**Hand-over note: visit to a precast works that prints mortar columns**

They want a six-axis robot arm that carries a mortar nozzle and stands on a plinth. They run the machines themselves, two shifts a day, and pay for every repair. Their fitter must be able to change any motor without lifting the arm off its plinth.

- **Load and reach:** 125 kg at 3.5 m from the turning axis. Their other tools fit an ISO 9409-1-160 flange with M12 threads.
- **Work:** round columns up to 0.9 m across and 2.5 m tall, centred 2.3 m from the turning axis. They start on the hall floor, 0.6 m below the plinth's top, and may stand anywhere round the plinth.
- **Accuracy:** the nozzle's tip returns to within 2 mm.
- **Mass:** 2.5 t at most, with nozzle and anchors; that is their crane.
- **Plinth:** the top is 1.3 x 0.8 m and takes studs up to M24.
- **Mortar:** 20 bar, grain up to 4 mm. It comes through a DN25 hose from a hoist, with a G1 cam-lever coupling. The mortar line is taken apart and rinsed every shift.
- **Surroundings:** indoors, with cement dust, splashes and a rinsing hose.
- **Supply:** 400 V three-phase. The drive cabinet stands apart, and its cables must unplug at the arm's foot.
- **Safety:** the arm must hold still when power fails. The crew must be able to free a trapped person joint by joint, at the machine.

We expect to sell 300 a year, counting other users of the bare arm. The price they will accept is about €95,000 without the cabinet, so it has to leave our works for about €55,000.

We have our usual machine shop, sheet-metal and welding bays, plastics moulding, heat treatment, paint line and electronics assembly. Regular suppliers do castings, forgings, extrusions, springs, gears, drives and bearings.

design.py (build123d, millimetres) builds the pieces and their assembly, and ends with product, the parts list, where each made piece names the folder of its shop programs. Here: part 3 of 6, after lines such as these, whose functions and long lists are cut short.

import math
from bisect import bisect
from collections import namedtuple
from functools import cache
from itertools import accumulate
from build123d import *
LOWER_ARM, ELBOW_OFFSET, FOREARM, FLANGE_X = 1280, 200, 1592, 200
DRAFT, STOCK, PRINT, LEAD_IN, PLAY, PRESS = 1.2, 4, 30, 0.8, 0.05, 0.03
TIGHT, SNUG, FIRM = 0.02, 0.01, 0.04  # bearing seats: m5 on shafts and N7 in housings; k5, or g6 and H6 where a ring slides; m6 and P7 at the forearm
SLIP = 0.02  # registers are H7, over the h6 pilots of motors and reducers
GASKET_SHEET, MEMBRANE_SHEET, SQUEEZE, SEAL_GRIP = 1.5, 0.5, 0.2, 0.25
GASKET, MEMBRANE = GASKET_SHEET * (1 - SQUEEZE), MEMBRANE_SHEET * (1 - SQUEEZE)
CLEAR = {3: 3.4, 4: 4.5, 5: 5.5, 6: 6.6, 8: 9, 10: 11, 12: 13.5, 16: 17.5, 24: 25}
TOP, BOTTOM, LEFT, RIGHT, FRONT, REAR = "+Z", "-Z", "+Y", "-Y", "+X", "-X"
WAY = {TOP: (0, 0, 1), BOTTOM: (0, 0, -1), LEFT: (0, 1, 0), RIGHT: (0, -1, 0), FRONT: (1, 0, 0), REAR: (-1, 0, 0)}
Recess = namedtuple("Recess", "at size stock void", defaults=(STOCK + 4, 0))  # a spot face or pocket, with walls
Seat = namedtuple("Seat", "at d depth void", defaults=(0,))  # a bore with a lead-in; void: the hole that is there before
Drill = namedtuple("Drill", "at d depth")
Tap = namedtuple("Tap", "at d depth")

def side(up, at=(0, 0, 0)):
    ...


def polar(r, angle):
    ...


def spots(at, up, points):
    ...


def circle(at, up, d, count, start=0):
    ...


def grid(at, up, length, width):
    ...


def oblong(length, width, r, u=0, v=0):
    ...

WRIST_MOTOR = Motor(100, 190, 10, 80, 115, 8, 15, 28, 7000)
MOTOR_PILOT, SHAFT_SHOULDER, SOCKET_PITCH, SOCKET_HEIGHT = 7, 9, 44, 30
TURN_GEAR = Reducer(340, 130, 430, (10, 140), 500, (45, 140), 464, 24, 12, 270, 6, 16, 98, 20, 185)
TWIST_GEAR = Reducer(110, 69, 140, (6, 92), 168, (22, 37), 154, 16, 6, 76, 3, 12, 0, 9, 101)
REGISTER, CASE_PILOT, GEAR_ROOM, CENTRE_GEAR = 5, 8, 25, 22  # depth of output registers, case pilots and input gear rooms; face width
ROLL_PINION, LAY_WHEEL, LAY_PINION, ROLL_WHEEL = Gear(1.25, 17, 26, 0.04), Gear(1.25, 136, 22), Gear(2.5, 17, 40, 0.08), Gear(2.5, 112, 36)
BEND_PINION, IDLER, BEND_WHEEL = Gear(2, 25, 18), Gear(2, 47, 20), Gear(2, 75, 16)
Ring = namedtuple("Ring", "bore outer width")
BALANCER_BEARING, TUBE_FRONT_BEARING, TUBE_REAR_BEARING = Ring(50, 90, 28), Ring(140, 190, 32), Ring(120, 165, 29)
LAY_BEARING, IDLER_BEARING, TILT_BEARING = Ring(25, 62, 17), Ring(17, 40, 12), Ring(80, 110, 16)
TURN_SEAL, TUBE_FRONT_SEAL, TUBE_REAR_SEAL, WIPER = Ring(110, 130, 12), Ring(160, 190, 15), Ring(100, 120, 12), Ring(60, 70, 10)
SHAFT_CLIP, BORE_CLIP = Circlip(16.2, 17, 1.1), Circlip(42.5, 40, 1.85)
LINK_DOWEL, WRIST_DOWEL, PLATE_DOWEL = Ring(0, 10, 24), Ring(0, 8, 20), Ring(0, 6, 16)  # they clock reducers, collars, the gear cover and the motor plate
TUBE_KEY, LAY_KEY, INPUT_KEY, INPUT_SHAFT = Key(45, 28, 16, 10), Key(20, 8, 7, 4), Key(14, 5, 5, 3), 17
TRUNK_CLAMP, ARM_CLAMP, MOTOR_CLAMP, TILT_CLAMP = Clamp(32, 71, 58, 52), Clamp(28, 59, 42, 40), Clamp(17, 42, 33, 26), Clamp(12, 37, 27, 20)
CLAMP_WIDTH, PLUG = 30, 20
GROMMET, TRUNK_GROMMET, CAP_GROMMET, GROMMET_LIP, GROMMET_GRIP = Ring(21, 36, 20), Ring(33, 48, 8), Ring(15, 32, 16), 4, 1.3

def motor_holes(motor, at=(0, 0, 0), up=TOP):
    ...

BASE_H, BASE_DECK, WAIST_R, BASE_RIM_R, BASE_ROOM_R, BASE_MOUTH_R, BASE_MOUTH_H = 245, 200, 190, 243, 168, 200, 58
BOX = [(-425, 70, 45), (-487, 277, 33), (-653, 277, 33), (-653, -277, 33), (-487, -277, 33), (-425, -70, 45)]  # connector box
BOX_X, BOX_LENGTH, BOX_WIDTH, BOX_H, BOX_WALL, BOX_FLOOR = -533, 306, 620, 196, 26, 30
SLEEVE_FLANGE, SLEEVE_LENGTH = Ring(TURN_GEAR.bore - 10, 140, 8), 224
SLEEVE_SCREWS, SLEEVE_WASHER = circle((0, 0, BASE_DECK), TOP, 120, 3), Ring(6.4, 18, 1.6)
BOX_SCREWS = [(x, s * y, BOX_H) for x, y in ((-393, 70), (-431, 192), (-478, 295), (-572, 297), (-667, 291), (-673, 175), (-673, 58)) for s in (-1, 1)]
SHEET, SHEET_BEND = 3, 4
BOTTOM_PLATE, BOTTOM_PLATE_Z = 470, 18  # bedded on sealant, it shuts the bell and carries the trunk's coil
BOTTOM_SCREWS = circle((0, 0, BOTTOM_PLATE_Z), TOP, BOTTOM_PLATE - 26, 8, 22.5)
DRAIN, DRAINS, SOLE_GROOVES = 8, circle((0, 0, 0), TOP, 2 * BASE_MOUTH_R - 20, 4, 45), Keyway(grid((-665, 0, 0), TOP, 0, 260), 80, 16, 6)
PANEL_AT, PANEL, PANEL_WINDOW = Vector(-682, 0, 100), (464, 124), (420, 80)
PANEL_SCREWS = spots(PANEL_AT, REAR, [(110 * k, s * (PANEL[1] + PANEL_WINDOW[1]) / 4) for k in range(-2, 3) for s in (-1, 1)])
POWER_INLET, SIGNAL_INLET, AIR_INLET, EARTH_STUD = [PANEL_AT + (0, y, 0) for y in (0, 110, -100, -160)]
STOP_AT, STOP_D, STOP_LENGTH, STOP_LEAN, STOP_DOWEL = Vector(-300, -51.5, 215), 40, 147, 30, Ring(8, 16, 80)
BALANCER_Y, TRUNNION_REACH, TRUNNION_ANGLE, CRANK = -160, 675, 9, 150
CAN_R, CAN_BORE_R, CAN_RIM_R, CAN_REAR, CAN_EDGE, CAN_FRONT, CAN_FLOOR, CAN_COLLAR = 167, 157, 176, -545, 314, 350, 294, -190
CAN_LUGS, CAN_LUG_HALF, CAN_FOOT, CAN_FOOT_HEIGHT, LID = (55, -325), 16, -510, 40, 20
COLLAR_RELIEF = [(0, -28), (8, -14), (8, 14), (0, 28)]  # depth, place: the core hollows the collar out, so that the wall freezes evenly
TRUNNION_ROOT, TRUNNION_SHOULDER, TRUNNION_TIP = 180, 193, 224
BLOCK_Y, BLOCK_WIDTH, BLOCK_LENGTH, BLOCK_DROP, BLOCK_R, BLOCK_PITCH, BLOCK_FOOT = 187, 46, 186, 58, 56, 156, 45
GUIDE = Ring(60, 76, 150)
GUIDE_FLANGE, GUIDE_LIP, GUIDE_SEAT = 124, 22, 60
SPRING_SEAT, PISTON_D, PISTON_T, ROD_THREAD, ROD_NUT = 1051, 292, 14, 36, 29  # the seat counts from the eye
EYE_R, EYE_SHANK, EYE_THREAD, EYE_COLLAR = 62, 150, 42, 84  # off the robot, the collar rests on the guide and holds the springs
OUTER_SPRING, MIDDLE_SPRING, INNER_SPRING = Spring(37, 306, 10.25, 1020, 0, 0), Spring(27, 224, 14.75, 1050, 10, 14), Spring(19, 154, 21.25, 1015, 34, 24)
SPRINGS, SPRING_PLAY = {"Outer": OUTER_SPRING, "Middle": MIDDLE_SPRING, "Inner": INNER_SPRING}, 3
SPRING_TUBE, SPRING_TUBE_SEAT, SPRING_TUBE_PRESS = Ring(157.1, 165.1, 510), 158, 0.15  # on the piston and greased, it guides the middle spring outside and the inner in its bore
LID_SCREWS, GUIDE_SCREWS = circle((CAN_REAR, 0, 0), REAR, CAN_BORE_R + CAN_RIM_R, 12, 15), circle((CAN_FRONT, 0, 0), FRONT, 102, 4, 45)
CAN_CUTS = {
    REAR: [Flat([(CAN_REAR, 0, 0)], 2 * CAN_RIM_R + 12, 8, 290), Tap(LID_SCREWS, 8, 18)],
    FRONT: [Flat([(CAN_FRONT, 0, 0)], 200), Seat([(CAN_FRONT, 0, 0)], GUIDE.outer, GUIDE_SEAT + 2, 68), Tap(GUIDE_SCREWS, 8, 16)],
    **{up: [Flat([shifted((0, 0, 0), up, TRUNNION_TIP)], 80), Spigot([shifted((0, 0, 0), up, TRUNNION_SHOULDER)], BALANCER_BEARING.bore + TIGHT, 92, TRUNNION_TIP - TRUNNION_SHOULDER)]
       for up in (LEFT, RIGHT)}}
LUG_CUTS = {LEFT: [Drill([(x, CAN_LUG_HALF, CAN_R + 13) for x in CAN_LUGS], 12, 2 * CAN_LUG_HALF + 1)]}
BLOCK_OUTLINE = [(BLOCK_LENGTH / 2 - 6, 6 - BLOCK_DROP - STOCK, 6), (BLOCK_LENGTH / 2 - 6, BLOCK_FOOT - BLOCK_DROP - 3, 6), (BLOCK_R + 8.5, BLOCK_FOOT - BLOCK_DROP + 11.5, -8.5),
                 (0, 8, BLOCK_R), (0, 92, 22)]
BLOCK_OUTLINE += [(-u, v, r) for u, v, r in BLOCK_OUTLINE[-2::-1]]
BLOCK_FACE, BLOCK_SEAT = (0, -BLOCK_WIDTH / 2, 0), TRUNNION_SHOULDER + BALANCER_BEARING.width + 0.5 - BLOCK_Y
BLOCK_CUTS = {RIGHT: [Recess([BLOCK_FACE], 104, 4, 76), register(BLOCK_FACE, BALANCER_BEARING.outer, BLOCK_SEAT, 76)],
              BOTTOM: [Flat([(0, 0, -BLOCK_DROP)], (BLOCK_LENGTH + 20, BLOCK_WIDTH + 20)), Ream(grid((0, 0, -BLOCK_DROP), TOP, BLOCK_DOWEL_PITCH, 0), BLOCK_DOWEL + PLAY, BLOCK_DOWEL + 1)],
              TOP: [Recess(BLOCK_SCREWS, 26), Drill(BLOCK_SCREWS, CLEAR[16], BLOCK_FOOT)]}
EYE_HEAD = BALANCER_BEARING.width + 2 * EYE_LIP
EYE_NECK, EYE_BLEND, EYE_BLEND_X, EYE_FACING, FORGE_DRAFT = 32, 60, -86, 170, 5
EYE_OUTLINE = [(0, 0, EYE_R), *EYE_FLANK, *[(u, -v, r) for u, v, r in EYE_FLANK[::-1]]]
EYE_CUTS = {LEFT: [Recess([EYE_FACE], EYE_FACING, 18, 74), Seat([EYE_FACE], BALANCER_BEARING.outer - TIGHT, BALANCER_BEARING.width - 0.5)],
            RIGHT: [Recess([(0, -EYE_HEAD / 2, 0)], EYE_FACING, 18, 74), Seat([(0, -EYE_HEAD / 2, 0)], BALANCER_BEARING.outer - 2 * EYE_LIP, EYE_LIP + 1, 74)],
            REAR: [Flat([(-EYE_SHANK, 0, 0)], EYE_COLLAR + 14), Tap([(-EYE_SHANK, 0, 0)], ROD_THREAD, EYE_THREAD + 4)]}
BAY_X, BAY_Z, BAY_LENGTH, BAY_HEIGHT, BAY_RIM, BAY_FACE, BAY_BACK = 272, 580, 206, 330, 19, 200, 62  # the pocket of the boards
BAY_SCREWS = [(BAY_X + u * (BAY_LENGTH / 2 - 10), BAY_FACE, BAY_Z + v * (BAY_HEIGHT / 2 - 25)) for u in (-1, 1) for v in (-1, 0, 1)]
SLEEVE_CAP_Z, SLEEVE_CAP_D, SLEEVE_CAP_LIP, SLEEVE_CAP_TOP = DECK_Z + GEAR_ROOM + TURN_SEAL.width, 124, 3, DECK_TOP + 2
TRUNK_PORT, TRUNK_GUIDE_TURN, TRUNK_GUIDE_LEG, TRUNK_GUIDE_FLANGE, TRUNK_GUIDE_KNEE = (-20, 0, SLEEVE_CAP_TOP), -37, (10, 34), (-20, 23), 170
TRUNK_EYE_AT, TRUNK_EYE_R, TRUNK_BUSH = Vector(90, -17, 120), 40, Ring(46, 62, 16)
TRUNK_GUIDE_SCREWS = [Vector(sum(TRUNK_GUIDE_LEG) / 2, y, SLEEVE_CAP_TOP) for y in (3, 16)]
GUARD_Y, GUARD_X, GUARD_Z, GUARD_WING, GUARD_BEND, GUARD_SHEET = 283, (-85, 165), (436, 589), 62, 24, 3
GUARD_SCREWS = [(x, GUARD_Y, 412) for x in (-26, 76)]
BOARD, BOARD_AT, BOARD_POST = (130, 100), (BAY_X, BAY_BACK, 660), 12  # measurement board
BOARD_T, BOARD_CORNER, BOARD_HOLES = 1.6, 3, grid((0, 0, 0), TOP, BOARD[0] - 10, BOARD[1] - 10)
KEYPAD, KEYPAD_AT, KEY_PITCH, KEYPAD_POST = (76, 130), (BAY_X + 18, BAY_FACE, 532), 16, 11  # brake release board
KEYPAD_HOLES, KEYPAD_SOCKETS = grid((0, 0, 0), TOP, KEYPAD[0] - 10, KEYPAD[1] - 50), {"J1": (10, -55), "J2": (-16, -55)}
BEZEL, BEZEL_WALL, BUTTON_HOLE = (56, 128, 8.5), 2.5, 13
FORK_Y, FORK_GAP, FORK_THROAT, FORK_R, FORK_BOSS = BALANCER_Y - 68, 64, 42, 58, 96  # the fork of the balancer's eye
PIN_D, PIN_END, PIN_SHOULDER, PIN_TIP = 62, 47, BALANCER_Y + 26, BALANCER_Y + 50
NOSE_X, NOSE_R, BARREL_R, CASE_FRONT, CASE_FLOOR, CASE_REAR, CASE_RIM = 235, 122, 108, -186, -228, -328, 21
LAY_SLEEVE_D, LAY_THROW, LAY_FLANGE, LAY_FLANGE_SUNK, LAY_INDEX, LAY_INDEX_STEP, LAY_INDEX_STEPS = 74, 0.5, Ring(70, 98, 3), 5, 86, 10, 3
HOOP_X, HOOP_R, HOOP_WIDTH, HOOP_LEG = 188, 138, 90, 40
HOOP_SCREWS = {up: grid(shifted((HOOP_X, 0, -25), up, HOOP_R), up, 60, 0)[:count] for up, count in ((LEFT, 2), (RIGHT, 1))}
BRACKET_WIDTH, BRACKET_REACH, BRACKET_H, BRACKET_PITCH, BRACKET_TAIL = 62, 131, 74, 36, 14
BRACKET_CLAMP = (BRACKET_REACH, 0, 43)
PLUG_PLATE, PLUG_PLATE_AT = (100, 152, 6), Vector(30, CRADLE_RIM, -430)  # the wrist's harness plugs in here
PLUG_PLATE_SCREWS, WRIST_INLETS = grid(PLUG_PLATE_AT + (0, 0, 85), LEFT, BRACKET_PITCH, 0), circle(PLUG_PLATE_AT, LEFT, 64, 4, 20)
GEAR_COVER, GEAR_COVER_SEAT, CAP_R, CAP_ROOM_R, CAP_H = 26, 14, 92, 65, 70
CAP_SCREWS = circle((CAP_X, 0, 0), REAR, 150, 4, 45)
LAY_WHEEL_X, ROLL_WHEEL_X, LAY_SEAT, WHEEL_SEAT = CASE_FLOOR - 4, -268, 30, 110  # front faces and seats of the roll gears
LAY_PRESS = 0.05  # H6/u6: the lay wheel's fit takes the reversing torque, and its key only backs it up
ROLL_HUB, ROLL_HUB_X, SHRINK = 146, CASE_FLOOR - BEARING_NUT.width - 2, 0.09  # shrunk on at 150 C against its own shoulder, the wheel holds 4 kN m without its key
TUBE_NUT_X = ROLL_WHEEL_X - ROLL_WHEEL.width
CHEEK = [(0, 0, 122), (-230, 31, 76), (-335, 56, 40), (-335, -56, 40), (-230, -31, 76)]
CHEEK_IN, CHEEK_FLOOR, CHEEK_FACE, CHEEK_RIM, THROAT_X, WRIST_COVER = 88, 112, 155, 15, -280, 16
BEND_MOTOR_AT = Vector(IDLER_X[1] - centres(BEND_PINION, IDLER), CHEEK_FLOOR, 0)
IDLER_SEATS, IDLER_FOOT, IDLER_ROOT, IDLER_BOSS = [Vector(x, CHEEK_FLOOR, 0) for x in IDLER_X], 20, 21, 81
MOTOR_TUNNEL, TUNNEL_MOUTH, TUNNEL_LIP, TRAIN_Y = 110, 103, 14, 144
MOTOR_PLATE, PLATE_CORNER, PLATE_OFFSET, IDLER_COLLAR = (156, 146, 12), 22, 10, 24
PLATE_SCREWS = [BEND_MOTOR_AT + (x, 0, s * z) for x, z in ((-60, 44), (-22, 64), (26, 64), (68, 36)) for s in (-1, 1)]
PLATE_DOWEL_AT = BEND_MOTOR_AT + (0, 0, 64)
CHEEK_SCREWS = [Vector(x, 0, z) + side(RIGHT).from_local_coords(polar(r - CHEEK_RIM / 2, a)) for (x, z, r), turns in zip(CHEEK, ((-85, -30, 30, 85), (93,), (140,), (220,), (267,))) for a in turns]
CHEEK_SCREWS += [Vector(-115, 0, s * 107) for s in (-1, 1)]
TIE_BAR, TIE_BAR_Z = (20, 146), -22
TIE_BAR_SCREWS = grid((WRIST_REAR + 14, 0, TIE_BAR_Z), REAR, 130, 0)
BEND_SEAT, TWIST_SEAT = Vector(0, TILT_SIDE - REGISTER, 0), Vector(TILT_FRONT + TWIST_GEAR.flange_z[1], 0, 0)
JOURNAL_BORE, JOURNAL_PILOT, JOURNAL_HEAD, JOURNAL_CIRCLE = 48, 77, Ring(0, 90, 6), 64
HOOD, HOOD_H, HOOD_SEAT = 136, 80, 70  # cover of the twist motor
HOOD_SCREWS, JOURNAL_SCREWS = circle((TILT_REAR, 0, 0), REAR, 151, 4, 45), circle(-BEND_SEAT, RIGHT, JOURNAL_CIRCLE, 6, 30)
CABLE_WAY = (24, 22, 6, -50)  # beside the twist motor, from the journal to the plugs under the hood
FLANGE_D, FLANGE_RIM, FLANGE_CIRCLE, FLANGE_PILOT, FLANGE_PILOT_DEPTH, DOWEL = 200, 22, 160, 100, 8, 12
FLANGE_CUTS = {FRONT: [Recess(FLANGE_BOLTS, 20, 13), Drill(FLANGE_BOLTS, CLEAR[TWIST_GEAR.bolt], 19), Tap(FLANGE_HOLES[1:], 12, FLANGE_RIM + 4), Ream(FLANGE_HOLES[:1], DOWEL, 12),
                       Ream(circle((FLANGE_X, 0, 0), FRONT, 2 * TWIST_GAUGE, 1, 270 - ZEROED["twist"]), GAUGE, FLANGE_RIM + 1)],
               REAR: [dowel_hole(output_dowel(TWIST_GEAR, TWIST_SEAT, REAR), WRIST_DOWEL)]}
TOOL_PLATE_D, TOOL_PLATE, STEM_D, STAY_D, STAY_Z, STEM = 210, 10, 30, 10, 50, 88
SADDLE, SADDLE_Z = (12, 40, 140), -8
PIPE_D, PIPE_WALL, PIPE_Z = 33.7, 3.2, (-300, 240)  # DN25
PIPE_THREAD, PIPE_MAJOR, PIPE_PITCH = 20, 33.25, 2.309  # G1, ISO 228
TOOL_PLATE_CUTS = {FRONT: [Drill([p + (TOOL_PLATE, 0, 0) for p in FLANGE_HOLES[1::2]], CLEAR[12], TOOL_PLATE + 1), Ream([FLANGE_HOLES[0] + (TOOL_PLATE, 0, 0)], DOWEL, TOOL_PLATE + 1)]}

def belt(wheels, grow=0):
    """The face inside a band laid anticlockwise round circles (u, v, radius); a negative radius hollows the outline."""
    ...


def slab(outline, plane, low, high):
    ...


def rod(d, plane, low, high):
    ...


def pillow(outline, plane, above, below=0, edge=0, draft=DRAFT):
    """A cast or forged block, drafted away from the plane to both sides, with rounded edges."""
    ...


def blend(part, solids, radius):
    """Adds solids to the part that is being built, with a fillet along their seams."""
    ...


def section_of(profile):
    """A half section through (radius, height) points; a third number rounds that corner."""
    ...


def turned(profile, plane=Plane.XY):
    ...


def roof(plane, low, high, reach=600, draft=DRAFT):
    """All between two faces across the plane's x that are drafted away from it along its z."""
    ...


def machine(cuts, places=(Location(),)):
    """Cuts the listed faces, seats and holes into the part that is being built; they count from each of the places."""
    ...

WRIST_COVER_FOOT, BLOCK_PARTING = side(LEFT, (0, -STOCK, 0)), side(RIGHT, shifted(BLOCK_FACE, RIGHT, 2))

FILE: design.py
@cache
def balancer_skin():
    with BuildPart() as skin:
        add(turned([(0, CAN_REAR - 6), (CAN_RIM_R, CAN_REAR - 6), (CAN_RIM_R, CAN_REAR + 34, 8), (CAN_R + 3, CAN_REAR + 46, 8), (CAN_R + 3, CAN_COLLAR - 28, 6), (CAN_R + 13, CAN_COLLAR - 18, 6),
                    (CAN_R + 13, CAN_COLLAR + 18, 6), (CAN_R, CAN_COLLAR + 32, 8), (CAN_R, CAN_EDGE, 28), (76, CAN_FRONT - 8, 10), (68, CAN_FRONT + 6), (0, CAN_FRONT + 6)], side(FRONT)))
        blend(skin, [turned([(0, 100), (96, 100), (70, TRUNNION_ROOT, 5), (31, TRUNNION_ROOT, 4), (29.5, TRUNNION_TIP + STOCK), (0, TRUNNION_TIP + STOCK)], side(up)) for up in (LEFT, RIGHT)], 10)
        blend(skin, [pillow(belt([(x, CAN_R + 10, 15), (x, CAN_R - 20, 22)]), side(RIGHT), CAN_LUG_HALF, CAN_LUG_HALF, edge=6) for x in CAN_LUGS], 6)
        add(pillow(belt(oblong(60, CAN_FOOT_HEIGHT, 8, CAN_FOOT, -CAN_R)), side(RIGHT), 40, 40, edge=5))
    return skin.part


def balancer_room():
    """The bore, which ends in a centring pocket for each spring."""
    (outer, _), (middle, ledge), (inner, floor) = (((spring.outer + SPRING_PLAY) / 2, CAN_FLOOR + spring.pocket) for spring in SPRINGS.values())
    relief = [(CAN_BORE_R + depth, CAN_COLLAR + x, 6) for depth, x in COLLAR_RELIEF]
    return turned([(0, CAN_REAR - 120), (CAN_BORE_R, CAN_REAR - 120), *relief, (CAN_BORE_R, CAN_FLOOR - 45), (outer, CAN_FLOOR - 25), (outer, CAN_FLOOR, 3), (middle, CAN_FLOOR, 2), (middle, ledge, 3),
                   (inner, ledge, 2), (inner, floor, 3), (53, floor, 5), (49, CAN_FRONT - GUIDE_SEAT), (GUIDE.outer / 2 - STOCK, CAN_FRONT - GUIDE_SEAT),
                   (GUIDE.outer / 2 - STOCK, CAN_FRONT + 80), (0, CAN_FRONT + 80)], side(FRONT))


def bearing_block_skin():
    return pillow(belt(BLOCK_OUTLINE), BLOCK_PARTING, 0, BLOCK_WIDTH + 2, edge=4)


def bearing_block_room():
    return turned([(0, PRINT), (40.5, PRINT), (41.5, 0), (40, -BLOCK_SEAT - 7, 3), (0, -BLOCK_SEAT - 7)], BLOCK_PARTING)


def make_bearing_block():
    with BuildPart() as block:
        add(bearing_block_skin())
        add(bearing_block_room(), mode=Mode.SUBTRACT)
        machine(BLOCK_CUTS)
    return block.part


@cache
def rod_eye_skin():
    half, nose = EYE_HEAD / 2 + 2, 13 - EYE_FACING / 2
    with BuildPart() as skin:
        add(turned([(0, -EYE_SHANK - 8), (EYE_COLLAR / 2, -EYE_SHANK - 8), (EYE_COLLAR / 2, 10 - EYE_SHANK, 3), (28, 22 - EYE_SHANK, 8), (28, nose - 17, 12), (10, nose), (0, nose)], side(FRONT)))
        add(roof(side(RIGHT), -EYE_SHANK - 3.8, EYE_SHANK, draft=FORGE_DRAFT), mode=Mode.INTERSECT)
        add(pillow(belt(EYE_OUTLINE), side(RIGHT), half, half, edge=2, draft=FORGE_DRAFT))
        add([turned([(0, 3), (40, 3, 3), (41.5, half), (0, half)], side(up)) for up in (LEFT, RIGHT)], mode=Mode.SUBTRACT)
    return skin.part


def make_rod_eye():
    with BuildPart() as eye:
        add(rod_eye_skin())
        machine(EYE_CUTS)
    return eye.part


def make_balancer_housing():
    with BuildPart() as can:
        add(balancer_skin())
        add(balancer_room(), mode=Mode.SUBTRACT)
        machine(CAN_CUTS)
        machine(LUG_CUTS)
    return can.part


# ================================================================ turned pieces: half sections (radius, height) about z
def sleeve_section(bore, outer, low, high, edge=0.5):
    a, b = bore / 2, outer / 2
    return [(a + edge, low), (b - edge, low), (b, low + edge), (b, high - edge), (b - edge, high), (a + edge, high), (a, high - edge), (a, low + edge)]


def stepped(steps, bore=0, edge=0.5):
    """A shaft from (diameter, start) steps, the last of which gives its end; each outer corner is chamfered."""
    outline = []
    for k, ((d, start), (_, end)) in enumerate(zip(steps, steps[1:])):
        outline += [(d / 2 - edge, start), (d / 2, start + edge)] if not k or steps[k - 1][0] < d else [(d / 2, start)]
        outline += [(d / 2, end - edge), (d / 2 - edge, end)] if steps[k + 1][0] < d else [(d / 2, end)]
    low, high, r = steps[0][1], steps[-1][1], bore / 2
    return outline + ([(r + edge, high), (r, high - edge), (r, low + edge), (r + edge, low)] if bore else [(0, high), (0, low)])


def clip_groove(clip, z):
    return annulus(*sorted((clip.groove, 2 * clip.seat - clip.groove)), z, z + clip.slot)


PISTON_HUB, NUT_SEAT, NUT_WELL, RELIEF, ROD_D = 60, 20, 80, 4, GUIDE.bore - 0.08
ROD_SHOULDER = EYE_SHANK + PISTON_HUB - SPRING_SEAT
ROD_TAIL = ROD_SHOULDER - PISTON_HUB + NUT_SEAT - ROD_NUT - 4
PIN_START, PIN_NECK = FORK_Y + 6, BALANCER_Y - BALANCER_BEARING.width / 2
LAY_START = -CASE_FLOOR - LAY_BEARING.width
LAY_TEETH = -ROLL_WHEEL_X - (LAY_PINION.width - ROLL_WHEEL.width) / 2
LAY_KEY_AT = (LAY_SEAT / 2, 0, LAY_WHEEL.width / 2 - LAY_WHEEL_X)
IDLER_LIP, IDLER_BORE = 2, IDLER_BEARING.outer - TIGHT
IDLER_RISE = TRAIN_Y + IDLER_LIP - CHEEK_FLOOR
IDLER_GROOVE, PIN_GROOVE = IDLER_LIP + IDLER_BEARING.width, IDLER_RISE + IDLER_BEARING.width
JOURNAL_LENGTH = CHEEK_FLOOR - BEND_SEAT.Y + JOURNAL_HEAD.width
FLANGE_BACK = TWIST_SEAT.X - 4

SLEEVE = stepped([(SLEEVE_FLANGE.outer, -SLEEVE_FLANGE.width), (TURN_GEAR.bore - 0.3, 0), (0, SLEEVE_LENGTH)], SLEEVE_FLANGE.bore, 1.5)
SLEEVE_CAP_ROOF, SLEEVE_CAP_ROOM = BASE_DECK + SLEEVE_LENGTH + 2, TURN_SEAL.bore + 4
SLEEVE_CAP = stepped([(TURN_SEAL.outer - 0.4, SLEEVE_CAP_Z), (SLEEVE_CAP_D + 0.05, SLEEVE_CAP_Z + SLEEVE_CAP_LIP), (0, SLEEVE_CAP_TOP)])
SLEEVE_CAP_CUTS = {BOTTOM: [Recess([(0, 0, SLEEVE_CAP_ROOF)], SLEEVE_CAP_ROOM, SLEEVE_CAP_ROOF - SLEEVE_CAP_Z + 1)],
                   TOP: [Seat([TRUNK_PORT], TRUNK_GROMMET.outer, TRUNK_GROMMET.width + 1), Drill(TRUNK_GUIDE_SCREWS, CLEAR[6], TRUNK_GROMMET.width + 1)]}
PISTON_BORE, (OUTER_PILOT, INNER_PILOT) = ROD_THREAD + 0.2, (spring.outer - 2 * spring.wire - SPRING_PLAY for spring in (OUTER_SPRING, INNER_SPRING))
PISTON_STEPS = [(PISTON_D, -PISTON_T), (OUTER_PILOT, 0), (SPRING_TUBE_SEAT + SPRING_TUBE_PRESS, MIDDLE_SPRING.step), (INNER_PILOT, INNER_SPRING.step), (0, PISTON_HUB)]
PISTON_OUTSIDE, SPRING_TUBE_GRIP = stepped(PISTON_STEPS, 0, 1)[:-2], INNER_SPRING.step - MIDDLE_SPRING.step + 1
SPRING_GUIDE = sleeve_section(*SPRING_TUBE[:2], 0, SPRING_TUBE.width, 1)[1:-1]
SPRING_GUIDE_SEAT = [(SPRING_TUBE.bore / 2, SPRING_TUBE_GRIP + 2), (SPRING_TUBE_SEAT / 2, SPRING_TUBE_GRIP), (SPRING_TUBE_SEAT / 2, 0.5), (SPRING_TUBE_SEAT / 2 + 0.5, 0)]
PISTON_INSIDE = [(NUT_WELL / 2 + 1, -PISTON_T), (NUT_WELL / 2, 1 - PISTON_T), (NUT_WELL / 2, NUT_SEAT), (PISTON_BORE / 2, NUT_SEAT), (PISTON_BORE / 2, PISTON_HUB - 1), (PISTON_BORE / 2 + 1, PISTON_HUB)]
PULL_ROD = stepped([(ROD_THREAD, ROD_TAIL), (ROD_D, ROD_SHOULDER), (ROD_THREAD, 0), (0, EYE_THREAD)], 0, 1.5)
ROD_GUIDE = stepped([(GUIDE.outer - PLAY, -GUIDE.width), (GUIDE_FLANGE, 0), (0, GUIDE_LIP)], GUIDE.bore, 1)
ROD_GUIDE[-4:-2] = [(WIPER.outer / 2 + 1, GUIDE_LIP), (WIPER.outer / 2, GUIDE_LIP - 1), (WIPER.outer / 2, GUIDE_LIP - WIPER.width - 1), (GUIDE.bore / 2, GUIDE_LIP - WIPER.width - 1)]
PIN = stepped([(PIN_D - PLAY, PIN_START), (BALANCER_BEARING.bore + TIGHT, PIN_NECK), (PIN_END - PLAY, PIN_SHOULDER - 1), (0, PIN_TIP)], CLEAR[16], 1)
PIN_SPACER = sleeve_section(BALANCER_BEARING.bore + 0.2, PIN_D - 0.2, PIN_NECK + BALANCER_BEARING.width, PIN_SHOULDER, 1)
LAY_BLANK = stepped([(LAY_BEARING.bore + TIGHT, LAY_START), (LAY_SEAT + LAY_PRESS, -CASE_FLOOR), (35, LAY_WHEEL.width - LAY_WHEEL_X), (LAY_PINION.module * (LAY_PINION.teeth + 2), LAY_TEETH),
                     (32, LAY_TEETH + LAY_PINION.width), (LAY_BEARING.bore + TIGHT, -CASE_REAR), (0, LAY_BEARING.width - CASE_REAR)])
LAY_SLEEVE_BORE = LAY_BEARING.outer + SNUG
LAY_SLEEVE = stepped([(LAY_SLEEVE_D, LAY_FLANGE_SUNK - LAY_BEARING.width), (LAY_FLANGE.outer, 0), (LAY_FLANGE.bore, LAY_FLANGE.width), (0, LAY_FLANGE_SUNK)], LAY_BEARING.outer - 3)
LAY_WHEEL_BLANK = sleeve_section(LAY_SEAT, LAY_WHEEL.module * (LAY_WHEEL.teeth + 2), -LAY_WHEEL_X, LAY_WHEEL.width - LAY_WHEEL_X)
ROLL_WHEEL_BLANK = stepped([(ROLL_HUB, -ROLL_HUB_X), (ROLL_WHEEL.module * (ROLL_WHEEL.teeth + 2), -ROLL_WHEEL_X), (0, -TUBE_NUT_X)], WHEEL_SEAT)
BEND_WHEEL_BLANK = sleeve_section(INPUT_SHAFT, BEND_WHEEL.module * (BEND_WHEEL.teeth + 2), 0, BEND_WHEEL.width)
# The bend pinion is keyed on its motor's shaft, and a screw and washer clamp its hub against the shaft's shoulder
PINION_WASHER, PINION_HUB, PINION_WELL, PINION_SEAT, PINION_TEETH = Ring(5.5, 18, 2), 32, 21, WRIST_MOTOR.stub + 0.5, TRAIN_Y + 1 - CHEEK_FLOOR
BEND_PINION_BLANK = [*stepped([(PINION_HUB, SHAFT_SHOULDER), (BEND_PINION.module * (BEND_PINION.teeth + 2), PINION_TEETH), (0, PINION_TEETH + BEND_PINION.width)], PINION_WELL)[:-2],
                     (PINION_WELL / 2, PINION_SEAT), (WRIST_MOTOR.shaft / 2, PINION_SEAT), (WRIST_MOTOR.shaft / 2, SHAFT_SHOULDER + 0.5), (WRIST_MOTOR.shaft / 2 + 0.5, SHAFT_SHOULDER)]
IDLER_BLANK = [(IDLER_BEARING.outer / 2 - 1.5, 0), *sleeve_section(IDLER_BORE, IDLER.module * (IDLER.teeth + 2), 0, IDLER.width)[1:-1],
               (IDLER_BORE / 2, IDLER_LIP), (IDLER_BEARING.outer / 2 - 2, IDLER_LIP), (IDLER_BEARING.outer / 2 - 2, 0.5)]
IDLER_PIN = stepped([(IDLER_FOOT + FIRM, 1 - IDLER_ROOT), (IDLER_COLLAR - SLIP, 0), (21, IDLER_RISE - 4), (IDLER_BEARING.bore - SNUG, IDLER_RISE), (0, PIN_GROOVE + 4)])
STOP_PIN = [(0, -17), (10, -17), (STOP_D / 2, -4), (STOP_D / 2, STOP_LENGTH - 2), (STOP_D / 2 - 2, STOP_LENGTH), (0, STOP_LENGTH)]
BUTTON = stepped([(5, 0), (BUTTON_HOLE + 2, 3), (BUTTON_HOLE - 0.6, BEZEL[2] - BEZEL_WALL - 0.3), (0, BEZEL[2])], 0, 0.4)
JOURNAL = stepped([(JOURNAL_PILOT - PLAY, 0), (TILT_BEARING.bore - SNUG, REGISTER + 1), (JOURNAL_HEAD.outer, JOURNAL_LENGTH - JOURNAL_HEAD.width), (0, JOURNAL_LENGTH)], JOURNAL_BORE, 1)

TOOL_FLANGE = [(0, TWIST_SEAT.X), (TWIST_GEAR.output / 2, TWIST_SEAT.X), (TWIST_GEAR.output / 2, FLANGE_BACK + 0.5), (TWIST_GEAR.output / 2 + 0.5, FLANGE_BACK),
               *stepped([(134, FLANGE_BACK), (FLANGE_D, FLANGE_X - FLANGE_RIM), (0, FLANGE_X)], 0, 1)[:-2],
               (FLANGE_PILOT / 2 + 1, FLANGE_X), (FLANGE_PILOT / 2, FLANGE_X - 1), (FLANGE_PILOT / 2, FLANGE_X - FLANGE_PILOT_DEPTH), (0, FLANGE_X - FLANGE_PILOT_DEPTH)]
TOOL_FLANGE = [(max(r, 12), z) for r, z in TOOL_FLANGE]
PLATE_BLANK = stepped([(FLANGE_PILOT - PLAY, FLANGE_X - REGISTER), (TOOL_PLATE_D, FLANGE_X), (0, FLANGE_X + TOOL_PLATE)], 0, 1)
PIPE_END = [(PIPE_MAJOR / 2 - 0.8, 0), (PIPE_MAJOR / 2, -0.8), (PIPE_MAJOR / 2, -PIPE_THREAD - 8), (PIPE_D / 2, -PIPE_THREAD - 10)]
PIPE = sleeve_section(PIPE_D - 2 * PIPE_WALL, PIPE_D, *PIPE_Z)
PIPE[3:5] = [(r, PIPE_Z[1] + z) for r, z in PIPE_END[::-1]]
SLEEVE_CUTS = {BOTTOM: [Drill([p - (0, 0, BASE_DECK + SLEEVE_FLANGE.width) for p in SLEEVE_SCREWS], CLEAR[6], SLEEVE_FLANGE.width + 1)]}
NIPPLE_AT = (0, GUIDE_FLANGE / 2, 6)
GUIDE_CUTS = {TOP: [Drill([Vector(p.Y, p.Z, GUIDE_LIP) for p in GUIDE_SCREWS], CLEAR[8], GUIDE_LIP + 1)], LEFT: [Tap([NIPPLE_AT], 6, 8), Drill([NIPPLE_AT], 4, (GUIDE_FLANGE - GUIDE.bore) / 2 + 1)]}
ROD_CUTS = {FRONT: [Drill([(GUIDE.bore / 2, 0, ROD_SHOULDER + 40)], 12, GUIDE.bore + 1)]}  # for a bar that holds the rod while its nut is tightened
PIN_CUTS = {BOTTOM: [Tap(circle((0, 0, PIN_START), BOTTOM, 43, 2), 8, 16)]}  # for a puller
ROLL_WHEEL_CUTS = {TOP: [Tap(circle((0, 0, -TUBE_NUT_X), TOP, 200, 2, 90), 12, 22)]}  # for a puller
LAY_INDEX_HOLES = [p for k in range(-LAY_INDEX_STEPS, LAY_INDEX_STEPS + 1) for p in circle((0, 0, LAY_FLANGE.width), TOP, LAY_INDEX, 2, 90 + k * LAY_INDEX_STEP)]
LAY_SLEEVE_CUTS = {TOP: [Seat([(LAY_THROW, 0, LAY_FLANGE_SUNK)], LAY_SLEEVE_BORE, LAY_BEARING.width), Drill(LAY_INDEX_HOLES, CLEAR[4], LAY_FLANGE.width + 1)]}
STOP_PIN_CUTS = {FRONT: [Drill([(STOP_D / 2, 0, 0)], STOP_DOWEL.outer + 0.25, STOP_D + 1)]}
JOURNAL_CUTS = {TOP: [Drill(circle((0, 0, JOURNAL_LENGTH), TOP, JOURNAL_CIRCLE, 6, 30), CLEAR[6], JOURNAL_LENGTH + 1)]}


def make_cable_sleeve():
    with BuildPart() as sleeve:
        revolve(section_of(SLEEVE), Axis.Z)
        machine(SLEEVE_CUTS)
    return sleeve.part


def make_sleeve_cap():
    with BuildPart() as cap:
        revolve(section_of(SLEEVE_CAP), Axis.Z)
        machine(SLEEVE_CAP_CUTS)
    return cap.part


def make_piston():
    with BuildPart() as piston:
        revolve(section_of(PISTON_OUTSIDE + PISTON_INSIDE[::-1]), Axis.Z)
    return piston.part


def make_spring_guide():
    with BuildPart() as guide:
        revolve(section_of(SPRING_GUIDE + SPRING_GUIDE_SEAT), Axis.Z)
    return guide.part


def make_pull_rod():
    with BuildPart() as pull_rod:
        revolve(section_of(PULL_ROD), Axis.Z)
        with BuildSketch():
            Circle(ROD_THREAD / 2)
            Circle(ROD_THREAD / 2 - 1.5, mode=Mode.SUBTRACT)
        extrude(amount=RELIEF, mode=Mode.SUBTRACT)
        machine(ROD_CUTS)
    return pull_rod.part


def make_rod_guide():
    with BuildPart() as guide:
        revolve(section_of(ROD_GUIDE), Axis.Z)
        machine(GUIDE_CUTS)
    return guide.part


def make_crank_pin():
    with BuildPart() as pin:
        revolve(section_of(PIN), Axis.Z)
        machine(PIN_CUTS)
    return pin.part


def make_pin_spacer():
    with BuildPart() as spacer:
        revolve(section_of(PIN_SPACER), Axis.Z)
    return spacer.part


def make_lay_sleeve():
    with BuildPart() as sleeve:
        revolve(section_of(LAY_SLEEVE), Axis.Z)
        machine(LAY_SLEEVE_CUTS)
    return sleeve.part


def make_idler_pin():
    with BuildPart() as pin:
        revolve(section_of(IDLER_PIN), Axis.Z)
        add(clip_groove(SHAFT_CLIP, PIN_GROOVE), mode=Mode.SUBTRACT)
    return pin.part


def make_stop_pin():
    with BuildPart() as pin:
        revolve(section_of(STOP_PIN), Axis.Z)
        machine(STOP_PIN_CUTS)
    return pin.part


def make_button():
    with BuildPart() as button:
        revolve(section_of(BUTTON), Axis.Z)
    return button.part


def make_tilt_journal():
    with BuildPart() as journal:
        revolve(section_of(JOURNAL), Axis.Z)
        machine(JOURNAL_CUTS)
    return journal.part


def make_tool_flange():
    with BuildPart() as flange:
        add(turned(TOOL_FLANGE, side(FRONT)))
        machine(FLANGE_CUTS)
    return flange.part


def make_tool_plate():
    with BuildPart() as plate:
        add(turned(PLATE_BLANK, side(FRONT)))
        machine(TOOL_PLATE_CUTS)
    return plate.part


def make_stem(d=STEM_D):
    with BuildPart() as stem:
        with BuildSketch():
            Circle(d / 2)
        extrude(amount=STEM)
    return stem.part


def make_stay():
    return make_stem(STAY_D)


def make_saddle():
    with BuildPart() as saddle:
        Box(*SADDLE)
    return saddle.part


def make_nozzle_pipe():
    with BuildPart() as pipe:
        revolve(section_of(PIPE), Axis.Z)
    return pipe.part


def fitted_length(spring):
    return SPRING_LENGTH - spring.step + spring.pocket


def coil(spring):
    """The room that a coil spring takes as fitted."""
    with BuildPart() as pack:
        with BuildSketch():
            Circle(spring.outer / 2)
            Circle(spring.outer / 2 - spring.wire, mode=Mode.SUBTRACT)
        extrude(amount=fitted_length(spring))
    return pack.part


def make_outer_spring():
    return coil(OUTER_SPRING)


def make_middle_spring():
    return coil(MIDDLE_SPRING)


def make_inner_spring():
    return coil(INNER_SPRING)


# ================================================================ spur gears, 20 degree involute
def toothing(gear):
    """The toothed outline, with a tooth on +x; the blank gives the tips their size."""
    pitch, pressure = gear.module * gear.teeth / 2, math.radians(20)
    base, root, tip = pitch * math.cos(pressure), pitch - 1.25 * gear.module, pitch + 1.1 * gear.module

    def half_angle(r):
        slope = math.acos(min(base / r, 1))
        return math.degrees((math.pi * gear.module / 2 - gear.thinning) / (2 * pitch) + math.tan(pressure) - pressure - math.tan(slope) + slope)

    low = max(base, root)
    radii, edges = [low + (tip - low) * k / 3 for k in range(4)], []
    for k in range(gear.teeth):
        middle = 360 * k / gear.teeth
        rising, falling = ([Vector(*polar(r, middle + s * half_angle(r))) for r in radii] for s in (-1, 1))
        feet = [Vector(*polar(root, a)) for a in (middle - half_angle(low), middle + half_angle(low), middle + 360 / gear.teeth - half_angle(low))]
        edges += [Edge.make_spline(rising), Edge.make_line(rising[-1], falling[-1]), Edge.make_spline(falling[::-1]), Edge.make_line(feet[1], feet[2])]
        if base > root:
            edges += [Edge.make_line(feet[0], rising[0]), Edge.make_line(falling[0], feet[1])]
    return Face(Wire(edges))


def cut_teeth(gear, low):
    gaps = Face(Wire.make_circle(gear.module * (gear.teeth + 6) / 2), [toothing(gear).outer_wire()])
    add(slab(gaps, Plane.XY, low, low + gear.width), mode=Mode.SUBTRACT)


def keyway_top(key, bore):
    return bore / 2 + key.height - key.depth + 0.3


def cut_keyway(key, bore):
    add(Solid.make_box(keyway_top(key, bore), key.width, 800, Plane((0, -key.width / 2, -400))), mode=Mode.SUBTRACT)


def make_lay_shaft():
    with BuildPart() as shaft:
        revolve(section_of(LAY_BLANK), Axis.Z)
        cut_teeth(LAY_PINION, LAY_TEETH)
        with BuildSketch(side(FRONT, LAY_KEY_AT)):
            SlotOverall(LAY_KEY.length, LAY_KEY.width, rotation=90)
        extrude(amount=LAY_KEY.depth, both=True, mode=Mode.SUBTRACT)
    return shaft.part


def make_lay_wheel():
    with BuildPart() as wheel:
        revolve(section_of(LAY_WHEEL_BLANK), Axis.Z)
        cut_keyway(LAY_KEY, LAY_SEAT)
        cut_teeth(LAY_WHEEL, -LAY_WHEEL_X)
    return wheel.part


def make_roll_wheel():
    with BuildPart() as wheel:
        revolve(section_of(ROLL_WHEEL_BLANK), Axis.Z)
        cut_keyway(TUBE_KEY, WHEEL_SEAT)
        cut_teeth(ROLL_WHEEL, -ROLL_WHEEL_X)
        machine(ROLL_WHEEL_CUTS)
    return wheel.part


def make_idler():
    with BuildPart() as wheel:
        revolve(section_of(IDLER_BLANK), Axis.Z)
        cut_teeth(IDLER, 0)
        add(clip_groove(BORE_CLIP, IDLER_GROOVE), mode=Mode.SUBTRACT)
    return wheel.part


def make_bend_pinion():
    with BuildPart() as pinion:
        revolve(section_of(BEND_PINION_BLANK), Axis.Z)
        cut_keyway(INPUT_KEY, WRIST_MOTOR.shaft)
        cut_teeth(BEND_PINION, PINION_TEETH)
    return pinion.part


def make_bend_wheel():
    with BuildPart() as wheel:
        revolve(section_of(BEND_WHEEL_BLANK), Axis.Z)
        cut_keyway(INPUT_KEY, INPUT_SHAFT)
        cut_teeth(BEND_WHEEL, 0)
    return wheel.part


# ================================================================ laser-cut and moulded pieces
# Holes in flat blanks: (u, v, diameter). Those at a thread's size are tapped.
LID_HOLES = [(p.Y, p.Z, CLEAR[8]) for p in LID_SCREWS] + [(0, 0, PLUG)]
MOTOR_PLATE_OUTLINE = belt(oblong(*MOTOR_PLATE[:2], PLATE_CORNER, PLATE_OFFSET))
MOTOR_PLATE_HOLES = [(0, 0, WRIST_MOTOR.pilot), *[(p.X, p.Y, WRIST_MOTOR.screw) for p in motor_holes(WRIST_MOTOR)],
                     *[(p.X - BEND_MOTOR_AT.X, -p.Z, d) for points, d in ((PLATE_SCREWS, CLEAR[6]), (IDLER_SEATS[1:], IDLER_COLLAR), ([PLATE_DOWEL_AT], PLATE_DOWEL.outer + PLAY)) for p in points]]
BOTTOM_PLATE_HOLES = [(p.X, p.Y, CLEAR[6]) for p in BOTTOM_SCREWS] + [(p.X, p.Y, DRAIN) for p in DRAINS]
BAY_LID_Y, STANDOFF_D = BAY_FACE + GASKET, 4.2
KEYPAD_U, KEYPAD_V = KEYPAD_AT[0] - BAY_X, BAY_Z - KEYPAD_AT[2]
KEYS = [KEY_PITCH * (k - 2.5) for k in range(6)]
KEYPAD_POSTS = spots(KEYPAD_AT, LEFT, KEYPAD_HOLES)
BEZEL_HOLES = grid((0, 0, 0), TOP, 0, BEZEL[1] - 20)
BEZEL_SCREWS = spots(KEYPAD_AT, LEFT, BEZEL_HOLES)
BAY_RIM_HOLES = [(x - BAY_X, z - BAY_Z, CLEAR[6]) for x, _, z in BAY_SCREWS]
BAY_LID_HOLES = [*BAY_RIM_HOLES, *[(KEYPAD_U, KEYPAD_V + v, 12) for v in KEYS], *[(p.X - BAY_X, BAY_Z - p.Z, STANDOFF_D) for p in KEYPAD_POSTS], *[(p.X - BAY_X, BAY_Z - p.Z, 3) for p in BEZEL_SCREWS]]
TIE_BAR_HOLES, TIE_TONGUE, TIE_HEAD = [(0, p.Y, CLEAR[5]) for p in TIE_BAR_SCREWS], (20, 36, 12), (20, 6)
TIE_RING, RING_TONGUE, TIE_EYE, TIE_EYE_DROP = 80, (49, 29, 16), 8, 9  # it winds the twist motor's cables round the bend axis like a clock spring
TIE_RING_HOLES = [(0, 0, JOURNAL_BORE), *[(p.X, p.Y, CLEAR[6]) for p in circle((0, 0, 0), TOP, JOURNAL_CIRCLE, 6)]]
POWER_SOCKET, POWER_PITCH, SIGNAL_THREAD, AIR_THREAD = (82, 35), (103, 32), 25, 16  # panel housing of size 16 B
POWER_SCREWS = grid(POWER_INLET, REAR, *POWER_PITCH)
BOX_HOLES, PANEL_RIM_HOLES = [(x, y, CLEAR[6]) for x, y, _ in BOX_SCREWS], [(p.Y, p.Z - PANEL_AT.Z, CLEAR[6]) for p in PANEL_SCREWS]
PANEL_HOLES = [*PANEL_RIM_HOLES, (SIGNAL_INLET.Y, 0, SIGNAL_THREAD + 0.4), (AIR_INLET.Y, 0, AIR_THREAD + 0.4), (EARTH_STUD.Y, 0, CLEAR[6]), *[(p.Y, p.Z - PANEL_AT.Z, CLEAR[4]) for p in POWER_SCREWS]]
PANEL_BLANK = belt(oblong(*PANEL, 10)) - belt(oblong(*POWER_SOCKET, 3)), PANEL_HOLES
PLUG_PLATE_BLANK = (belt(oblong(*PLUG_PLATE[:2], 14, 0, (PLUG_PLATE[0] - PLUG_PLATE[1]) / 2)),
                    [(p.X - PLUG_PLATE_AT.X, PLUG_PLATE_AT.Z - p.Z, d) for points, d in ((PLUG_PLATE_SCREWS, CLEAR[8]), (WRIST_INLETS, SIGNAL_THREAD + 0.4)) for p in points])
GUARD_TAB, HOOP_SLOT, HOOP_WINDOW, HOOP_WINDOWS = 56, 30, 45, (27, 92)
HOOP_NOTCH, HOOP_STRAP, HOOP_STRAP_END = 148, (10, 22), -148  # the right leg is cut back for the horn; a strap runs back along the left
GUARD_TABS = [belt(oblong(GUARD_TAB, GUARD_TAB, 8, x, z + 16)) for x, _, z in GUARD_SCREWS]
BRACKET_SHEET, BRACKET_BEND = 6, 8
TRUNK_GUIDE_FACE = Plane((0, TRUNK_GUIDE_FLANGE[0], 0), x_dir=WAY[TOP], z_dir=WAY[LEFT])
TRUNK_GUIDE_EYE = belt([(TRUNK_GUIDE_KNEE, sum(TRUNK_GUIDE_LEG) / 2, 14), (TRUNK_EYE_AT.Z, TRUNK_EYE_AT.X, TRUNK_EYE_R)])
TRUNK_GUIDE_CUTS = {FRONT: [Tap([(SLEEVE_CAP_ROOF, p.X, p.Y - TRUNK_GUIDE_FLANGE[0]) for p in TRUNK_GUIDE_SCREWS], 6, BRACKET_SHEET + 2)]}
# Rubber blanks: outline and holes
WRIST_GASKET = belt(CHEEK) - belt(CHEEK, -CHEEK_RIM), [(p.X, p.Z, CLEAR[6]) for p in CHEEK_SCREWS]
HOOD_GASKET = belt(oblong(HOOD, HOOD, 34)) - belt(oblong(MOTOR_TUNNEL, MOTOR_TUNNEL, 22)) - belt(oblong(*CABLE_WAY)), [(p.Y, p.Z, CLEAR[5]) for p in HOOD_SCREWS]
CAP_GASKET = Face(Wire.make_circle(CAP_R)), [(0, 0, 2 * CAP_ROOM_R), *[(p.Y, p.Z, CLEAR[6]) for p in CAP_SCREWS]]
BOX_GASKET = belt(BOX) - belt(BOX, -BOX_WALL), BOX_HOLES
PANEL_GASKET = belt(oblong(*PANEL, 10)) - belt(oblong(*PANEL_WINDOW, 15)), PANEL_RIM_HOLES
KEY_MEMBRANE = belt([(0, s * (BEZEL[1] - BEZEL[0]) / 2, BEZEL[0] / 2) for s in (1, -1)]), [(p.X, p.Y, CLEAR[3]) for p in BEZEL_HOLES]


def plate(outline, holes, thickness):
    with BuildPart() as blank:
        with BuildSketch():
            add(outline)
            for u, v, d in holes:
                with Locations((u, v)):
                    Circle(d / 2, mode=Mode.SUBTRACT)
        extrude(amount=thickness)
    return blank.part


def make_balancer_lid():
    return plate(Face(Wire.make_circle(CAN_RIM_R + 1)), LID_HOLES, LID)


def make_motor_plate():
    return plate(MOTOR_PLATE_OUTLINE, MOTOR_PLATE_HOLES, MOTOR_PLATE[2])


def make_board_cover():
    return plate(belt(oblong(BAY_LENGTH, BAY_HEIGHT, 20)), BAY_LID_HOLES, SHEET)


def make_cover_gasket():
    return plate(belt(oblong(BAY_LENGTH, BAY_HEIGHT, 20)) - belt(oblong(BAY_LENGTH - 2 * BAY_RIM, BAY_HEIGHT - 2 * BAY_RIM, 12)), BAY_RIM_HOLES, GASKET_SHEET)

def make_wrist_gasket():
    return plate(*WRIST_GASKET, GASKET_SHEET)


def make_hood_gasket():
    return plate(*HOOD_GASKET, GASKET_SHEET)


def make_cap_gasket():
    return plate(*CAP_GASKET, GASKET_SHEET)


def make_key_membrane():
    return plate(*KEY_MEMBRANE, MEMBRANE_SHEET)


def make_bottom_plate():
    return plate(Face(Wire.make_circle(BOTTOM_PLATE / 2)), BOTTOM_PLATE_HOLES, SHEET)


def tie_plate(outline, holes, tongue, root=0):
    """A plate with an upright tongue, whose head keeps a cable tie on."""
    reach, height, width = tongue
    with BuildPart() as bar:
        add(plate(outline, holes, SHEET))
        extrude(Plane.XZ * folded([(root, 0), (reach, 0), (reach, height)], SHEET, SHEET_BEND), amount=width / 2, both=True)
        with Locations((reach, 0, height)):
            Box(SHEET, *TIE_HEAD, align=(Align.MAX, Align.CENTER, Align.MAX))
    return bar.part


def make_tie_bar():
    return tie_plate(belt(oblong(*TIE_BAR, 9)), TIE_BAR_HOLES, TIE_TONGUE)


def make_tie_ring():
    reach, height, _ = RING_TONGUE
    with BuildPart() as ring:
        add(tie_plate(Face(Wire.make_circle(TIE_RING / 2)), TIE_RING_HOLES, RING_TONGUE, TIE_RING / 2 - SHEET))
        add(rod(TIE_EYE, side(FRONT, (reach, 0, height - TIE_EYE_DROP)), -SHEET, 0), mode=Mode.SUBTRACT)
    return ring.part


def folded(corners, thickness, radius):
    """The edge view of bent sheet: corners run along its outer face, turning left at right angles."""
    points = [Vector(*p) for p in corners]
    inward = [(b - a).normalized().rotate(Axis.Z, 90) * thickness for a, b in zip(points, points[1:])]
    inner = [points[0] + inward[0], *[p + a + b for p, a, b in zip(points[1:-1], inward, inward[1:])], points[-1] + inward[-1]]
    with BuildSketch() as edge:
        with BuildLine():
            Polyline(*points, *inner[::-1], close=True)
        make_face()
        for bends, r in ((points[1:-1], radius + thickness), (inner[1:-1], radius)):
            fillet([edge.vertices().sort_by_distance(p)[0] for p in bends], r)
    return edge.sketch


def make_connector_panel():
    return plate(*PANEL_BLANK, SHEET)


def make_panel_gasket():
    return plate(*PANEL_GASKET, GASKET_SHEET)


def make_box_lid():
    return plate(belt(BOX), BOX_HOLES, SHEET)


def make_box_gasket():
    return plate(*BOX_GASKET, GASKET_SHEET)


def make_plug_plate():
    return plate(*PLUG_PLATE_BLANK, PLUG_PLATE[2])


def make_motor_guard():
    (rear, front), outer = GUARD_X, GUARD_Y + GUARD_SHEET
    with BuildPart() as guard:
        edge = folded([(front, outer - GUARD_WING), (front, outer), (rear, outer), (rear, outer - GUARD_WING)], GUARD_SHEET, GUARD_BEND)
        extrude(Plane.XY.offset(GUARD_Z[0]) * edge, amount=GUARD_Z[1] - GUARD_Z[0], dir=(0, 0, 1))
        add([slab(tab, side(RIGHT), -outer, -GUARD_Y) for tab in GUARD_TABS])
        add([rod(CLEAR[6], side(LEFT, at), 0, GUARD_SHEET) for at in GUARD_SCREWS], mode=Mode.SUBTRACT)
    return guard.part


def make_trunk_guide():
    (inner, outer), (back, front) = TRUNK_GUIDE_LEG, TRUNK_GUIDE_FLANGE
    edge = folded([(TRUNK_GUIDE_KNEE, 0), (SLEEVE_CAP_ROOF, 0), (SLEEVE_CAP_ROOF, front - back)], BRACKET_SHEET, BRACKET_BEND)
    with BuildPart() as guide:
        extrude(Plane.XZ.offset(-outer) * edge, amount=outer - inner, dir=WAY[RIGHT])
        add(slab(TRUNK_GUIDE_EYE, Plane.XY, 0, BRACKET_SHEET))
        add(rod(TRUNK_BUSH.outer, side(TOP, (TRUNK_EYE_AT.Z, TRUNK_EYE_AT.X, 0)), 0, BRACKET_SHEET), mode=Mode.SUBTRACT)
        machine(TRUNK_GUIDE_CUTS)
    return guide.part


def make_cable_bracket():
    with BuildPart() as bracket:
        extrude(Plane.XZ * folded([(-BRACKET_TAIL, 0), (BRACKET_REACH, 0), (BRACKET_REACH, BRACKET_H)], BRACKET_SHEET, BRACKET_BEND), amount=BRACKET_WIDTH / 2, both=True)
        add([rod(CLEAR[8], side(TOP, at), 0, BRACKET_SHEET) for at in grid((0, 0, 0), TOP, 0, BRACKET_PITCH)], mode=Mode.SUBTRACT)
        add([rod(6, side(FRONT, at), -BRACKET_SHEET, 0) for at in circle(BRACKET_CLAMP, FRONT, ARM_CLAMP.pitch, 4)], mode=Mode.SUBTRACT)
    return bracket.part


def sector(start, end, low, high):
    return slab(Face(Wire.make_polygon([(0, 0), polar(250, start), polar(250, end)])), side(FRONT), low, high)


def make_hose_hoop():
    with BuildPart() as hoop:
        with BuildSketch(Plane.YZ):
            for r, mode in ((HOOP_R + SHEET, Mode.ADD), (HOOP_R, Mode.SUBTRACT)):
                add(belt([(0, 0, r), (0, -100, r)]), mode=mode)
            with Locations((0, -HOOP_LEG)):
                Rectangle(400, 400, align=(Align.CENTER, Align.MAX), mode=Mode.SUBTRACT)
        extrude(amount=HOOP_WIDTH / 2, both=True)
        add(annulus(2 * HOOP_R, 2 * (HOOP_R + SHEET), HOOP_STRAP_END, 0).moved(side(FRONT).location) & sector(*HOOP_STRAP, HOOP_STRAP_END, 0))
        add([sector(start, start + HOOP_WINDOW, -HOOP_SLOT / 2, HOOP_SLOT / 2) for start in HOOP_WINDOWS], mode=Mode.SUBTRACT)
        add(sector(HOOP_NOTCH, 210, -HOOP_SLOT / 2, HOOP_WIDTH), mode=Mode.SUBTRACT)
        add([rod(CLEAR[8], side(up, at - (HOOP_X, 0, 0)), 0, SHEET) for up, points in HOOP_SCREWS.items() for at in points], mode=Mode.SUBTRACT)
    return hoop.part


def button_guard_skin():
    width, length, height = BEZEL
    return pillow(belt([(0, s * (length - width) / 2, width / 2) for s in (1, -1)]), Plane.XY, height, edge=BEZEL_WALL + 1)


def make_button_guard():
    width, length, height = BEZEL
    with BuildPart() as guard:
        add(button_guard_skin())
        offset(amount=-BEZEL_WALL, openings=guard.faces().sort_by(Axis.Z)[0])
        with Locations(*BEZEL_HOLES):
            Cone(3.4, 3.6, height - 1, align=(Align.CENTER, Align.CENTER, Align.MIN))
            Cone(CLEAR[3] / 2 + 0.15, CLEAR[3] / 2, height, align=(Align.CENTER, Align.CENTER, Align.MIN), mode=Mode.SUBTRACT)
        with Locations(*[(0, v, height) for v in KEYS]):
            Hole(BUTTON_HOLE / 2)
    return guard.part


def make_measurement_board():
    return plate(belt(oblong(*BOARD, BOARD_CORNER)), [(p.X, p.Y, 3.2) for p in BOARD_HOLES], BOARD_T)


def make_brake_board():
    return plate(belt(oblong(*KEYPAD, BOARD_CORNER)), [(p.X, p.Y, 3.2) for p in KEYPAD_HOLES], BOARD_T)


# ================================================================ bought units
def annulus(bore, outer, low, high):
    return turned([(bore / 2, low), (outer / 2, low), (outer / 2, high), (bore / 2, high)])


Gland = namedtuple("Gland", "d z cord face", defaults=(False,))  # an O-ring on a pilot of diameter d, or on that circle in a face


def o_ring(gland):
    d, z, cord, face = gland
    sunk = cord * (0.5 - SQUEEZE)
    return Solid.make_torus(d / 2 if face else d / 2 - sunk, cord / 2, Plane.XY.offset(z - sunk if face else z))


def o_ring_groove(gland):
    d, z, cord, face = gland
    depth, width = cord * (1 - SQUEEZE), cord * 1.4
    return annulus(d - width, d + width, z - depth, z + 1) if face else annulus(d - 2 * depth, d + 1, z - width / 2, z + width / 2)


def motor_gland(motor):
    return Gland(motor.pilot, 3.4, 2)


def motor_stack(motor):
    """Heights behind the flange of the stator, the rear bearing, the brake, the resolver and the cover."""
    return [-round(motor.length * share) for share in (0.12, 0.56, 0.64, 0.78, 0.86)]


def socket_at(motor):
    """The middle of the face that carries the power and the signal socket."""
    return Vector(-25, 0, -motor.length - 16) if motor is WRIST_MOTOR else Vector(motor.side / 2 + SOCKET_HEIGHT, 0, motor_stack(motor)[3] + 8)


def motor_outline(motor):
    with BuildSketch() as outline:
        Rectangle(motor.side, motor.side)
        Circle(motor.circle / 2 + motor.screw * 1.1, mode=Mode.INTERSECT)
    return outline.face()
